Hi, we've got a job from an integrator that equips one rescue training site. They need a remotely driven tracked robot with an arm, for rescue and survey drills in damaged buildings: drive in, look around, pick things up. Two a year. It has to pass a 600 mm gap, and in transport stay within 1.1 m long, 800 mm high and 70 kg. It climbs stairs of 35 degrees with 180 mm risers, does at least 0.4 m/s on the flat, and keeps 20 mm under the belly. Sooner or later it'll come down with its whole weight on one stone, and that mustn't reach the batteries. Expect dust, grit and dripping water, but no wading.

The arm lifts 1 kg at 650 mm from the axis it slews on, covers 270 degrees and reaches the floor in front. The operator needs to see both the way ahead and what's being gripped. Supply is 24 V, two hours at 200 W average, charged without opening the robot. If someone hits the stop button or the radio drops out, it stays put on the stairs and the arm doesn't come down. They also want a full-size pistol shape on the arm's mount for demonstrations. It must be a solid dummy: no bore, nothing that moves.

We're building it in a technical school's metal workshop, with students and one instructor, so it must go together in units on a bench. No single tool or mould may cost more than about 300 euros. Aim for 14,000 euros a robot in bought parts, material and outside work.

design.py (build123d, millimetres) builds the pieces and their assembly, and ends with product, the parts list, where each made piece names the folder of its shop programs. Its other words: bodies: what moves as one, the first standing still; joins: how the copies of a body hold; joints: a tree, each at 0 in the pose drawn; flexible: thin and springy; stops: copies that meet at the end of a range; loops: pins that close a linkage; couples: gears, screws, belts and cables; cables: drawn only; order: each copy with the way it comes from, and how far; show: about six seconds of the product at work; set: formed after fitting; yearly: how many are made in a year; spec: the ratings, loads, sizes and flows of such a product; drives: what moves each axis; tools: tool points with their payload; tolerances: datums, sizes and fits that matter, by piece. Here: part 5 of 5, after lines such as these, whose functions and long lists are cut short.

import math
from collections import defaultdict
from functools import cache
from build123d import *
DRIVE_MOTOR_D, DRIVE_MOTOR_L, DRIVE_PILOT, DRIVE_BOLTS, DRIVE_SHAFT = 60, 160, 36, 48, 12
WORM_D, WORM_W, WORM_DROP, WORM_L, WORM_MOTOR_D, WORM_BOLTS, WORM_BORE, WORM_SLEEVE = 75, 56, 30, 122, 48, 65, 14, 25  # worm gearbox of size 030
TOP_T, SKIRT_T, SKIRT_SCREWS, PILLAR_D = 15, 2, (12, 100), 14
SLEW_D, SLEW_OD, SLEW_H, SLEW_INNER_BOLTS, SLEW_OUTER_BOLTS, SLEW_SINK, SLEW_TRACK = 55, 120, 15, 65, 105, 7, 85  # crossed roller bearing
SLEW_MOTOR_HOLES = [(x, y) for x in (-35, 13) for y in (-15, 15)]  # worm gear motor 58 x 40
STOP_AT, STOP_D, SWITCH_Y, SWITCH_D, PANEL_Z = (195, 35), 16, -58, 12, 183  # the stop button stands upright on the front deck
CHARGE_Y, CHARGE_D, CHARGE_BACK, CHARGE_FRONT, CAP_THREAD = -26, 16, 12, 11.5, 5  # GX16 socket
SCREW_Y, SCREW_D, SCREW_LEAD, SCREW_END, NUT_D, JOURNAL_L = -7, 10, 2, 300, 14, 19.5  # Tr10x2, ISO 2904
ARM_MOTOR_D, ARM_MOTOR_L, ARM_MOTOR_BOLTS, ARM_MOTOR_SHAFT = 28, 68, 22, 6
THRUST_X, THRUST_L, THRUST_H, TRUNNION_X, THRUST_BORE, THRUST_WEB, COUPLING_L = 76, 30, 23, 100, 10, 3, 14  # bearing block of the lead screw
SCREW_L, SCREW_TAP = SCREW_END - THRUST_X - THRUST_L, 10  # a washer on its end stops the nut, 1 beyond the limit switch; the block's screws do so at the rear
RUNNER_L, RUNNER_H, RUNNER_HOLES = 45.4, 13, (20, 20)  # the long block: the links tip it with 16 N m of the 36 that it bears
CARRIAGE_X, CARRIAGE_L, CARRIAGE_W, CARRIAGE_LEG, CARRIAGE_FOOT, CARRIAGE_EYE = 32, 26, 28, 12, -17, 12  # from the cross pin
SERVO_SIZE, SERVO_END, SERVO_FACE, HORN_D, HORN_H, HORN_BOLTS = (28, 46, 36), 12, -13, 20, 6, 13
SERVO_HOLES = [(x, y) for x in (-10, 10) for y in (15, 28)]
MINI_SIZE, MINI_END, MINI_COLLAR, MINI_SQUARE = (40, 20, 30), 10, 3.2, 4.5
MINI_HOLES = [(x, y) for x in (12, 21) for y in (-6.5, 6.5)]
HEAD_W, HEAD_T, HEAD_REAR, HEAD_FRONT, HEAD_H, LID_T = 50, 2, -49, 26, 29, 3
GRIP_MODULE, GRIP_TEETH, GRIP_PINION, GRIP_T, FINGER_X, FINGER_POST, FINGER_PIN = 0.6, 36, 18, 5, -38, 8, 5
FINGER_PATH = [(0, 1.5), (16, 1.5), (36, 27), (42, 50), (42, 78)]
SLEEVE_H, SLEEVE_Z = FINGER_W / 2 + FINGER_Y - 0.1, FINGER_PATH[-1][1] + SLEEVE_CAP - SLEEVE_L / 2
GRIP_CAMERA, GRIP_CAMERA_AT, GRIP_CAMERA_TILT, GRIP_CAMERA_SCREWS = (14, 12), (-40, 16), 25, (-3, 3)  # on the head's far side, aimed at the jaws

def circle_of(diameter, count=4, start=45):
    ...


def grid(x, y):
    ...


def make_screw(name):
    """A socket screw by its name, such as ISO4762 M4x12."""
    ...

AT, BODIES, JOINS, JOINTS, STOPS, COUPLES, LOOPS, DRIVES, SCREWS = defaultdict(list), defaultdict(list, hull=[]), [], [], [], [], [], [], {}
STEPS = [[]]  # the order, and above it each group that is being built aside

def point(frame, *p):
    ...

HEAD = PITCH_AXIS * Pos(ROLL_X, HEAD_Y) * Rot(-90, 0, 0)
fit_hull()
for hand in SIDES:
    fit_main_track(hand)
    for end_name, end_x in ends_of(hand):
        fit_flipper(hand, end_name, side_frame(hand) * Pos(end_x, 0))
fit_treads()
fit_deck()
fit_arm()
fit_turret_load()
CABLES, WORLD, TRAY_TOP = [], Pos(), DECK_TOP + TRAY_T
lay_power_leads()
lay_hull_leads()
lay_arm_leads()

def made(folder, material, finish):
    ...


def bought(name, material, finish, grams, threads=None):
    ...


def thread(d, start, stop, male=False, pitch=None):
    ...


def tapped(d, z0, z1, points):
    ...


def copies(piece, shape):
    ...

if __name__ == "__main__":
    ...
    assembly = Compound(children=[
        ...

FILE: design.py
        *copies("Button screw M6x12", make_screw("ISO7380 M6x12")),  # Button screw M6x12
        *copies("Button screw M6x30", make_screw("ISO7380 M6x30")),  # Button screw M6x30
    ])

product = {
    "name": "Tracked rescue and survey robot",
    "yearly": 2,  # a technical school's workshop build
    "pieces": {
        "Side plate": made("side_plate", "aluminium 6061-T6", "aluminium"),
        "Floor": made("floor", "aluminium 5052-H32", "aluminium"),
        "Belly plate": made("belly_plate", "aluminium 6061-T6", "aluminium"),
        "End strip": made("end_strip", "aluminium 6061-T6", "aluminium"),
        "Nose": made("nose", "aluminium 5052-H32", "aluminium"),
        "Cross bar": made("cross_bar", "aluminium 6061-T6", "aluminium"),
        "Bulkhead": made("bulkhead", "aluminium 6061-T6", "aluminium"),
        "Bulkhead strut": made("bulkhead_strut", "aluminium 6061-T6", "aluminium"),
        "Motor plate": made("motor_plate", "aluminium 6061-T6", "aluminium"),
        "Worm spacer": made("worm_spacer", "aluminium 6061-T6", "aluminium"),
        "Deck": made("deck", "aluminium 6061-T6", "aluminium"),
        "Deck lid": made("deck_lid", "aluminium 6061-T6", "aluminium"),
        "Deck cover": made("deck_cover", "aluminium 5052-H32", "black paint"),
        "Deck disc": made("deck_disc", "aluminium 5052-H32", "aluminium"),
        "Tray": made("tray", "aluminium 6061-T6", "aluminium"),
        "Pack clamp": made("pack_clamp", "aluminium 6061-T6", "aluminium"),
        "Pack foam": made("pack_foam", "foam", "dark grey foam"),
        "Pack cushion": made("pack_cushion", "foam", "dark grey foam"),
        "Pack cradle": made("pack_cradle", "foam", "dark grey foam"),
        "Pack post": made("pack_post", "aluminium 6061-T6", "aluminium"),
        "Cover post": made("cover_post", "aluminium 6061-T6", "aluminium"),
        "Controller": made("controller", "FR4", "green plastic"),
        "Housing": made("housing", "aluminium 6061-T6", "aluminium"),
        "Hollow axle": made("hollow_axle", "steel C45", "blackened steel"),
        "Axle spacer": made("axle_spacer", "aluminium 6061-T6", "aluminium"),
        "Flipper shaft": made("flipper_shaft", "steel C45", "steel"),
        "Flipper gear": made("flipper_gear", "alloy steel 42CrMo4", "steel"),
        "Flipper pinion": made("flipper_pinion", "alloy steel 42CrMo4", "steel"),
        "Track sprocket": made("track_sprocket", "aluminium 7075-T6", "black anodised"),
        "Transfer sprocket": made("transfer_sprocket", "aluminium 7075-T6", "black anodised"),
        "Axle sprocket": made("axle_sprocket", "aluminium 7075-T6", "black anodised"),
        "Sprocket hub": made("sprocket_hub", "aluminium 7075-T6", "aluminium"),
        "Chain guide": made("chain_guide", "aluminium 7075-T6", "black anodised"),
        "Guide spacer": made("guide_spacer", "aluminium 6061-T6", "aluminium"),
        "Guard spacer": made("guard_spacer", "aluminium 6061-T6", "aluminium"),
        "Track guard": made("track_guard", "aluminium 5052-H32", "aluminium"),
        "Main carrier": made("main_carrier", "aluminium 6063-T6", "aluminium"),
        "Flipper carrier": made("flipper_carrier", "aluminium 6063-T6", "aluminium"),
        "Main pad": made("main_pad", "rubber NR", "black rubber"),
        "Flipper pad": made("flipper_pad", "rubber NR", "black rubber"),
        "Perforated plate": made("perforated_plate", "aluminium 5052-H32", "aluminium"),
        "Flipper guard": made("flipper_guard", "aluminium 5052-H32", "aluminium"),
        "Guard post": made("guard_post", "aluminium 6061-T6", "aluminium"),
        "Inner bar": made("inner_bar", "aluminium 6061-T6", "aluminium"),
        "Outer bar": made("outer_bar", "aluminium 7075-T6", "aluminium"),
        "Hub block": made("hub_block", "aluminium 7075-T6", "aluminium"),
        "Hub flange": made("hub_flange", "aluminium 7075-T6", "aluminium"),
        "Flipper guide": made("flipper_guide", "aluminium 7075-T6", "black anodised"),
        "Hub boss": made("hub_boss", "aluminium 7075-T6", "black anodised"),
        "Hub cap": made("hub_cap", "aluminium 6061-T6", "aluminium"),
        "End axle": made("end_axle", "aluminium 7075-T6", "aluminium"),
        "End sleeve": made("end_sleeve", "aluminium 6061-T6", "aluminium"),
        "End spacer": made("end_spacer", "aluminium 6061-T6", "aluminium"),
        "End hub": made("end_hub", "aluminium 6061-T6", "aluminium"),
        "Turret top": made("turret_top", "aluminium 6061-T6", "aluminium"),
        "Turret skirt": made("turret_skirt", "aluminium 5052-H32", "aluminium"),
        "Turret pillar": made("turret_pillar", "aluminium 6061-T6", "aluminium"),
        "Turret neck": made("turret_neck", "aluminium 6061-T6", "aluminium"),
        "Turret gear": made("turret_gear", "aluminium 7075-T6", "aluminium"),
        "Turret stop": made("turret_stop", "aluminium 6061-T6", "aluminium"),
        "Neck seal": made("neck_seal", "rubber EPDM", "black rubber"),
        "Turret pinion": made("turret_pinion", "steel C45", "blackened steel"),
        "Clutch hub": made("clutch_hub", "steel C45", "blackened steel"),
        "Clutch plate": made("clutch_plate", "structural steel S355", "blackened steel"),
        "Turntable": made("turntable", "aluminium 6061-T6", "aluminium"),
        "Arm base": made("arm_base", "aluminium 6061-T6", "aluminium"),
        "Pedestal": made("pedestal", "aluminium 6061-T6", "aluminium"),
        "Housing back": made("housing_back", "aluminium 6061-T6", "aluminium"),
        "Hood": made("hood", "PA12", "black plastic"),
        "Dummy": made("dummy", "PA12", "#45484d plastic"),
        "Holder": made("holder", "PA12", "#d9d8c8 plastic"),
        "Clamp block": made("clamp_block", "aluminium 6061-T6", "black paint"),
        "Upper arm": made("upper_arm", "aluminium 5052-H32", "aluminium"),
        "Forearm": made("forearm", "aluminium 5052-H32", "aluminium"),
        "Gusset": made("gusset", "aluminium 6061-T6", "aluminium"),
        "Anchor plate": made("anchor_plate", "aluminium 6061-T6", "aluminium"),
        "Shoulder link": made("shoulder_link", "aluminium 6061-T6", "aluminium"),
        "Elbow link": made("elbow_link", "aluminium 6061-T6", "aluminium"),
        "Shoulder cap": made("shoulder_cap", "aluminium 6061-T6", "aluminium"),
        "Elbow cap": made("elbow_cap", "aluminium 6061-T6", "aluminium"),
        "Pivot pin": made("pivot_pin", "stainless steel 303", "stainless steel"),
        "Cross pin": made("cross_pin", "stainless steel 303", "stainless steel"),
        "Pivot tube": made("pivot_tube", "aluminium 6061-T6", "aluminium"),
        "Thrust block": made("thrust_block", "aluminium 6061-T6", "aluminium"),
        "Carriage": made("carriage", "aluminium 6061-T6", "aluminium"),
        "Switch flag": made("switch_flag", "structural steel S355", "blackened steel"),
        "Wrist fork": made("wrist_fork", "aluminium 5052-H32", "aluminium"),
        "Servo bracket": made("servo_bracket", "aluminium 5052-H32", "aluminium"),
        "Yoke": made("yoke", "aluminium 5052-H32", "aluminium"),
        "Roll hub": made("roll_hub", "aluminium 6061-T6", "aluminium"),
        "Roll block": made("roll_block", "aluminium 6061-T6", "aluminium"),
        "Head frame": made("head_frame", "aluminium 5052-H32", "aluminium"),
        "Head lid": made("head_lid", "aluminium 6061-T6", "aluminium"),
        "Finger post": made("finger_post", "stainless steel 303", "stainless steel"),
        "Finger gear": made("finger_gear", "alloy steel 42CrMo4", "blackened steel"),  # this and its pinion from bar that is quenched and tempered to 30 HRC
        "Grip pinion": made("grip_pinion", "alloy steel 42CrMo4", "blackened steel"),
        "Finger": made("finger", "structural steel S355", "zinc steel"),
        "Finger sleeve": made("finger_sleeve", "rubber NR", "light grey rubber"),
        "Camera stalk": made("camera_stalk", "structural steel S355", "zinc steel"),
        "Main chain": bought("roller chain 08B-1 with K1 wings on the outer links, 114 pitches", "steel", "blackened steel", 1200),
        "Flipper chain": bought("roller chain 08B-1 with K1 wings on the outer links, 80 pitches", "steel", "blackened steel", 840),
        "Transfer chain": bought("roller chain 08B-1, simplex, 44 pitches", "steel", "blackened steel", 390),
        "Drive chain": bought("roller chain 08B-1, simplex, 36 pitches", "steel", "blackened steel", 320),
        "Motor sprocket": bought("sprocket 08B-1, 11 teeth, bore 12, keyway 4", "steel", "blackened steel", 130, [thread(5, (0, 14.5, 13), (0, 7.8, 13))]),
        "Drive motor": bought("planetary gear motor 60 mm, 24 V 250 W, 21:1, 140 rpm, 14 N m, with encoder and power-off brake", "steel", "black paint", 1900, tapped(5, 0, -10, circle_of(DRIVE_BOLTS))),
        "Drive motor shaft": bought("planetary gear motor 60 mm, 24 V 250 W, 21:1, 140 rpm, 14 N m, with encoder and power-off brake", "steel", "steel", 50),
        "Worm drive": bought("hollow-shaft worm gear motor size 030, 24 V 100 W, 190:1, 16 rpm, 25 N m, self-locking, with slip clutch 35 N m and multi-turn absolute encoder", "aluminium", "grey paint", 1950, tapped(6, 0, -12, circle_of(WORM_BOLTS, 4, 0))),
        "Worm drive output": bought("hollow-shaft worm gear motor size 030, 24 V 100 W, 190:1, 16 rpm, 25 N m, self-locking, with slip clutch 35 N m and multi-turn absolute encoder", "steel", "steel", 200),
        "Worm key": bought("parallel key DIN 6885 A 5 x 5 x 32", "steel", "steel", 6),
        "Hub key": bought("parallel key DIN 6885 A 6 x 6 x 32", "steel", "steel", 9),
        "Axle bush": bought("sintered bush 20 x 26 x 20", "sintered bronze", "bronze", 29),
        "Gear bush": bought("wrapped plain bush ISO 3547 20 x 23 x 10, steel-backed, PTFE lined", "steel", "zinc steel", 7),
        "Pinion bush": bought("wrapped plain bush ISO 3547 12 x 14 x 10, steel-backed, PTFE lined", "steel", "zinc steel", 3),
        "Pivot bush": bought("flanged polymer bush 10 x 12 x 5, flange 18", "acetal", "dark grey plastic", 0.4),
        "Circlip": bought("shaft circlip DIN 471 35 x 1.5, groove 33 x 1.6", "spring steel", "blackened steel", 4) | {"flexible": True},
        "Rivet": bought("steel blind rivet 4 x 8, dome, zinc steel, grip 2.5 to 4.5", "mild steel", "zinc steel", 1.32) | {"set": True},
        "Clinch nut": {"bought": "CLINCH M4"},
        "Dowel": {"bought": "ISO2338 2x8"},
        "Tapping screw": {"bought": "TAPPING 2.9x9.5"},
        "Washer M2.5": {"bought": "ISO7089 M2.5"},
        "Washer M5": {"bought": "ISO7089 M5"},
        "Washer M6": {"bought": "ISO7089 M6"},
        "Stop washer": bought("large washer ISO 7093 M4, 4.3 x 12 x 1", "mild steel", "zinc steel", 0.8),
        "End washer": bought("large washer ISO 7093 M6, 6.4 x 18 x 1.6", "mild steel", "zinc steel", 2.8),
        "Lock nut M3": {"bought": "ISO10511 M3"},
        "Lock nut M4": {"bought": "ISO10511 M4"},
        "Lock nut M5": {"bought": "ISO7040 M5"},
        "Clutch nut": {"bought": "ISO4035 M12x1.25"},
        "Disc spring": bought("disc spring DIN 2093 A, 25 x 12.2 x 1.5, free height 2.05, 2930 N", "spring steel", "blackened steel", 4.4),
        "Clutch lining": bought("friction washer 14 x 26 x 1, resin-bonded, friction 0.3", "phenolic laminate", "brown plastic", 0.6),
        "Grommet 10": bought("rubber grommet, hole 10, bore 7, panel 3", "rubber", "black rubber", 0.5),
        "Grommet 20": bought("rubber grommet, hole 20, bore 15, panel 3", "rubber", "black rubber", 1.5),
        "Grommet 30": bought("rubber grommet, hole 30, bore 24, panel 3", "rubber", "black rubber", 2.8),
        "Cable clip": bought("self-adhesive cable clip 17 x 8", "PA6", "black plastic", 0.4),
        "Upper arm tie": bought("cable tie 3.6 x 140, nylon, 180 N", "PA6", "black plastic", 0.6) | {"flexible": True},
        "Forearm tie": bought("cable tie 3.6 x 140, nylon, 180 N", "PA6", "black plastic", 0.6) | {"flexible": True},
        "Hole plug": bought("blind rubber grommet, hole 10, panel 3", "rubber", "black rubber", 0.6),
        "Board spacer": bought("spacer sleeve 3.2 x 5, nylon", "PA6", "white plastic", 0.1),
        "Slewing ring outer": bought("bolted crossed roller bearing 55 x 120 x 15, static 29.5 kN", "bearing steel", "ground steel", 631),
        "Slewing ring inner": bought("bolted crossed roller bearing 55 x 120 x 15, static 29.5 kN", "bearing steel", "ground steel", 369, tapped(5, SLEW_H, 0, circle_of(SLEW_INNER_BOLTS, 8))),
        "Slip ring case": bought("capsule slip ring 25 x 57, flangeless, 36 ways of 2 A, 240 V, gold contacts, with flying leads", "aluminium", "aluminium", 35),
        "Slip ring core": bought("capsule slip ring 25 x 57, flangeless, 36 ways of 2 A, 240 V, gold contacts, with flying leads", "PBT", "black plastic", 25),
        "Turret motor": bought("self-locking worm gear motor 24 V 20 W, 10 rpm, 3.5 N m, with encoder", "zinc alloy", "zinc alloy", 390, tapped(4, 0, -6, SLEW_MOTOR_HOLES)),
        "Turret motor shaft": bought("self-locking worm gear motor 24 V 20 W, 10 rpm, 3.5 N m, with encoder", "steel", "steel", 19),
        "Arm motor": bought("planetary gear motor 28 mm, 24 V 40 W, 700 rpm, 0.45 N m, with encoder", "steel", "#b5a642 paint", 190, tapped(3, 0, -6, circle_of(ARM_MOTOR_BOLTS))),
        "Arm motor shaft": bought("planetary gear motor 28 mm, 24 V 40 W, 700 rpm, 0.45 N m, with encoder", "steel", "steel", 5),
        "Coupling": bought("rigid clamp coupling 14 x 14, bore 6 and thread M6", "steel", "steel", 13, tapped(6, COUPLING_L, COUPLING_L / 2, [(0, 0)])),
        "Lead screw": bought("lead screw Tr10x2 with journal 6, thread M6, end tapped M4 and screw-in bronze nut M14x1", "steel", "blackened steel", 105, [thread(6, (0, 0, -JOURNAL_L), (0, 0, 7.5 - JOURNAL_L), True), *tapped(4, SCREW_L, SCREW_L - SCREW_TAP, [(0, 0)])]),
        "Lead nut": bought("lead screw Tr10x2 with journal 6, thread M6, end tapped M4 and screw-in bronze nut M14x1", "bronze", "bronze", 20, [thread(NUT_D, (0, 0, CARRIAGE_L / 2), (0, 0, -CARRIAGE_L / 2), True)]),
        "Thrust bearing housing washer": bought("thrust ball bearing F6-14M, 6 x 14 x 5", "bearing steel", "steel", 2.2),
        "Thrust bearing shaft washer": bought("thrust ball bearing F6-14M, 6 x 14 x 5", "bearing steel", "steel", 1.3),
        "Rail": bought("profile rail and carriage miniature 12, long, 210 long, 3.72 kN", "bearing steel", "ground steel", 137),
        "Runner": bought("profile rail and carriage miniature 12, long, 210 long, 3.72 kN", "bearing steel", "ground steel", 54, tapped(3, RUNNER_H, RUNNER_H - 3.5, grid(*RUNNER_HOLES))),
        "Limit switch": bought("inductive limit switch 24 V, side sensing 2.5 mm, 16 x 9 x 5", "PBT", "black plastic", 3),
        "Pitch servo": bought("bus servo 12 V, 46 x 28 x 36, 2.5 N m, stall 6 N m", "aluminium", "black plastic", 95, tapped(3, 0, 6, SERVO_HOLES)),
        "Pitch servo output": bought("bus servo 12 V, 46 x 28 x 36, 2.5 N m, stall 6 N m", "steel", "steel", 15, tapped(3, -HORN_H, 5.6 - HORN_H, circle_of(HORN_BOLTS))),
        "Mini servo": bought("bus servo 12 V, 40 x 20 x 30, 1.2 N m, stall 3.4 N m", "aluminium", "black plastic", 60, tapped(2.5, 0, 6, MINI_HOLES) + tapped(2.5, MINI_SIZE[2], MINI_SIZE[2] - 6, MINI_HOLES)),
        "Mini servo output": bought("bus servo 12 V, 40 x 20 x 30, 1.2 N m, stall 3.4 N m", "steel", "steel", 6, tapped(2.5, -8, -1, [(0, 0)])),
        "Camera": bought("board camera 5 V 1 W, 22 x 22", "ABS", "black plastic", 12, tapped(2, 0, 5, [(0, -6), (0, 6)])),
        "Grip camera": bought("wide-angle camera 5 V 0.5 W, 14 x 14, 150 degrees", "ABS", "black plastic", 4, [thread(2, (0, -GRIP_CAMERA[0] / 2, z), (0, 4 - GRIP_CAMERA[0] / 2, z)) for z in GRIP_CAMERA_SCREWS]),
        "Lamp": bought("twin LED lamp 12 V 1 W, self-adhesive", "PC", "white plastic", 4),
        "Transmitter": bought("video transmitter 5.8 GHz, 7 to 28 V 1.5 W, with dipole aerial, switch for two cameras on a select input, and 5 V outlet, self-adhesive", "aluminium", "black plastic", 22),
        "Battery pack": bought("lithium polymer pack 6S 22.2 V 10 Ah with balancing protection board and thermistor", "lithium cells", "blue plastic", 1300),
        "Power driver": bought("dual motor driver 24 V, 2 x 30 A, serial, with logic supply, encoder inputs and brake outputs", "aluminium", "black plastic", 190),
        "Small driver": bought("dual motor driver 24 V, 2 x 7 A, serial, with logic supply, encoder and limit inputs", "aluminium", "black plastic", 45),
        "Converter": bought("dc converter 24 V to 12 V 10 A, fused", "aluminium", "aluminium", 90),
        "Receiver": bought("radio modem 2.4 GHz 5 V, serial, two aerials, with fail-safe", "ABS", "black plastic", 15),
        "Contactor": bought("contactor 120 A, coil 24 V 0.2 A", "PBT", "black plastic", 200),
        "Fuse holder": bought("fuse holder with 60 A strip fuse", "PBT", "black plastic", 45),
        "Branch fuses": bought("blade fuse holder, 3 separate ways, with self-resetting breakers of 5 A, 5 A and 15 A", "PBT", "black plastic", 35),
        "Aerial": bought("dipole aerial 2.4 GHz, omnidirectional, 40 x 20, self-adhesive", "ABS", "black plastic", 5),
        "Gauze": bought("stainless wire gauze 0.5, 117 x 25, with adhesive rim", "stainless steel", "blackened steel", 4),
        "Stop button": bought("latching mushroom stop button, 24 V 5 A, bush M16, 2 NC", "PA6", "red plastic", 20, [thread(STOP_D, (0, 0, 0), (0, 0, -7), True, 1)]),
        "Charge socket": bought("charging socket GX16, 2 sunk female contacts, 125 V 7 A", "zinc alloy", "nickel", 11, [thread(CHARGE_D, (0, 0, CHARGE_FRONT), (0, 0, 0), True, 1)]),
        "Socket cap": bought("sealing cap for GX16, thread M16x1", "zinc alloy", "nickel", 5, [thread(CHARGE_D, (0, 0, -CAP_THREAD), (0, 0, 0), False, 1)]),
        "Panel nut M16": bought("panel nut M16x1", "PA6", "black plastic", 1, [thread(STOP_D, (0, 0, 0), (0, 0, 4), False, 1)]),
        "Main switch": bought("toggle switch 24 V 20 A, bush M12", "PBT", "black plastic", 35, [thread(SWITCH_D, (0, 0, 9), (0, 0, -SKIRT_T), True, 0.75)]),
        "Panel nut M12": bought("panel nut M12x0.75", "brass", "nickel", 2, [thread(SWITCH_D, (0, 0, 0), (0, 0, 4), False, 0.75)]),
        "Bearing 6907 outer ring": bought("ball bearing 6907-2RS, 35 x 55 x 10", "bearing steel", "steel", 46),
        "Bearing 6907 inner ring": bought("ball bearing 6907-2RS, 35 x 55 x 10", "bearing steel", "steel", 28),
        "Bearing 6807 outer ring": bought("ball bearing 6807-2RS, 35 x 47 x 7", "bearing steel", "steel", 18),
        "Bearing 6807 inner ring": bought("ball bearing 6807-2RS, 35 x 47 x 7", "bearing steel", "steel", 11),
        "Bearing 6903 outer ring": {"bought": "BEARING 6903"},
        "Bearing 6903 inner ring": {"bought": "BEARING 6903"},
        "Bearing 6801 outer ring": {"bought": "BEARING 6801"},
        "Bearing 6801 inner ring": {"bought": "BEARING 6801"},
        "Bearing 6800 outer ring": {"bought": "BEARING 6800"},
        "Bearing 6800 inner ring": {"bought": "BEARING 6800"},
        **{piece: {"bought": name, "finish": "zinc steel" if name == "ISO10642 M6x20" else "blackened steel"} for name, piece in SCREWS.items()},
    },
    "bodies": dict(BODIES),
    "joins": JOINS,
    "joints": JOINTS,
    "stops": STOPS,
    "loops": LOOPS,
    "couples": COUPLES,
    "drives": DRIVES,
    "tools": [{"on": "Finger-1", "at": point(HEAD, FINGER_X - FINGER_PATH[-1][0], 0, MINI_SIZE[2] + LID_T + GRIP_T + SLEEVE_Z), "payload_kg": 1}],
    "tolerances": {"together": [["Finger", "Finger gear"]]},  # each finger and its gear are reamed for their dowels as a pair, on a pin through their bores
    "order": STEPS[0],
    # 24 V, 120 A: each pack has its own 60 A fuse and a lead of 6 mm2 to the contactor. All black leads meet on the power drivers.
    #   Behind the contactor, on 8 mm2: a power driver for the track motors (2 x 13 A, limited to 30) and their brakes, and one for the
    #   flipper worm drives (2 x 5.5 A, limited to 9). With the branches, all peaks together are 93 A, 47 a pack.
    #   Each track motor has a red and a black lead of 6 mm2 and a grey one for encoder and brake; each worm drive has a black lead of
    #   2 x 2.5 mm2 and a grey one for its encoder.
    #   Behind the contactor and a 15 A breaker: a small driver on the tray for the turret motor (1 A, its encoder's cores in the same lead)
    #   and its two limit switches, one in the hood for shoulder and elbow (2 x 2.5 A), their grey encoder leads and four limit switches,
    #   and the servos' converter (6 A).
    #   Before the contactor, behind a 5 A breaker and the main switch: the controller alone. It feeds the contactor's coil, the logic of
    #   all drivers, so that no count is lost at a stop, the receiver (5 V, 0.5 A), and by an orange lead the transmitter. That lead's third
    #   core selects the camera; the transmitter's white lead goes to both. The receiver lies in the hood, with an upright aerial there and one behind the holder.
    #   Before the contactor, behind a 5 A breaker: the charging socket, 25.2 V and 4 A. Each pack's own board balances its cells.
    # 12 V, 10 A from the converter: red and black leads to the three servos and the lamp; the orange one beside them is their bus.
    # Slip ring, 36 ways of 2 A, for all that goes to the turret: 8 + 8 for the arm driver's 24 V (16 A), 5 + 5 for the servos' 12 V (10 A),
    #   3 for that driver's serial line and logic, 3 for the receiver, 2 for the transmitter, 1 for the servos' bus and 1 for the ground of these four.
    # Stop: the button's two contacts lie in series with the contactor's coil, one on each side of it. The button, or 0.5 s without the
    #   controller's pulse, also clears a latch that only the operator's start signal sets again. All ten drives lose their supply: the
    #   track brakes close, worms and screws hold, and wrist and jaws can be moved by hand. The lamp goes out; radio and video stay on.
    # Grey leads from the controller: serial line and logic supply to each driver and to the receiver, stop button and coil.
    "cables": CABLES,
    "show": [
        {"move": {"turret": 52, "shoulder": 35, "elbow": 15, "wrist pitch": -80, "right rear axle": -240, "left front axle": 240}, "seconds": 1.2},
        {"move": {"shoulder": 78, "elbow": 50, "wrist pitch": -130, "wrist roll": 90, "gripper": 36}, "seconds": 1.3},
        {"move": {"gripper": 4}, "seconds": 0.4},
        {"move": {"shoulder": 20, "elbow": 45, "wrist pitch": -100, "wrist roll": 0, "turret": 120, "front flippers": 35, "rear flippers": -35}, "seconds": 1.5},
        {"move": {"shoulder": 0, "elbow": 0, "wrist pitch": 0, "gripper": 0, "turret": 0, "front flippers": 0, "rear flippers": 0, "right rear axle": 0, "left front axle": 0}, "seconds": 1.6},
    ],
    "spec": {"grams": 56000, "volts": 24, "watts": 200, "run_hours": 2, "size": [980, None, 715]},  # the mass is an estimate
}
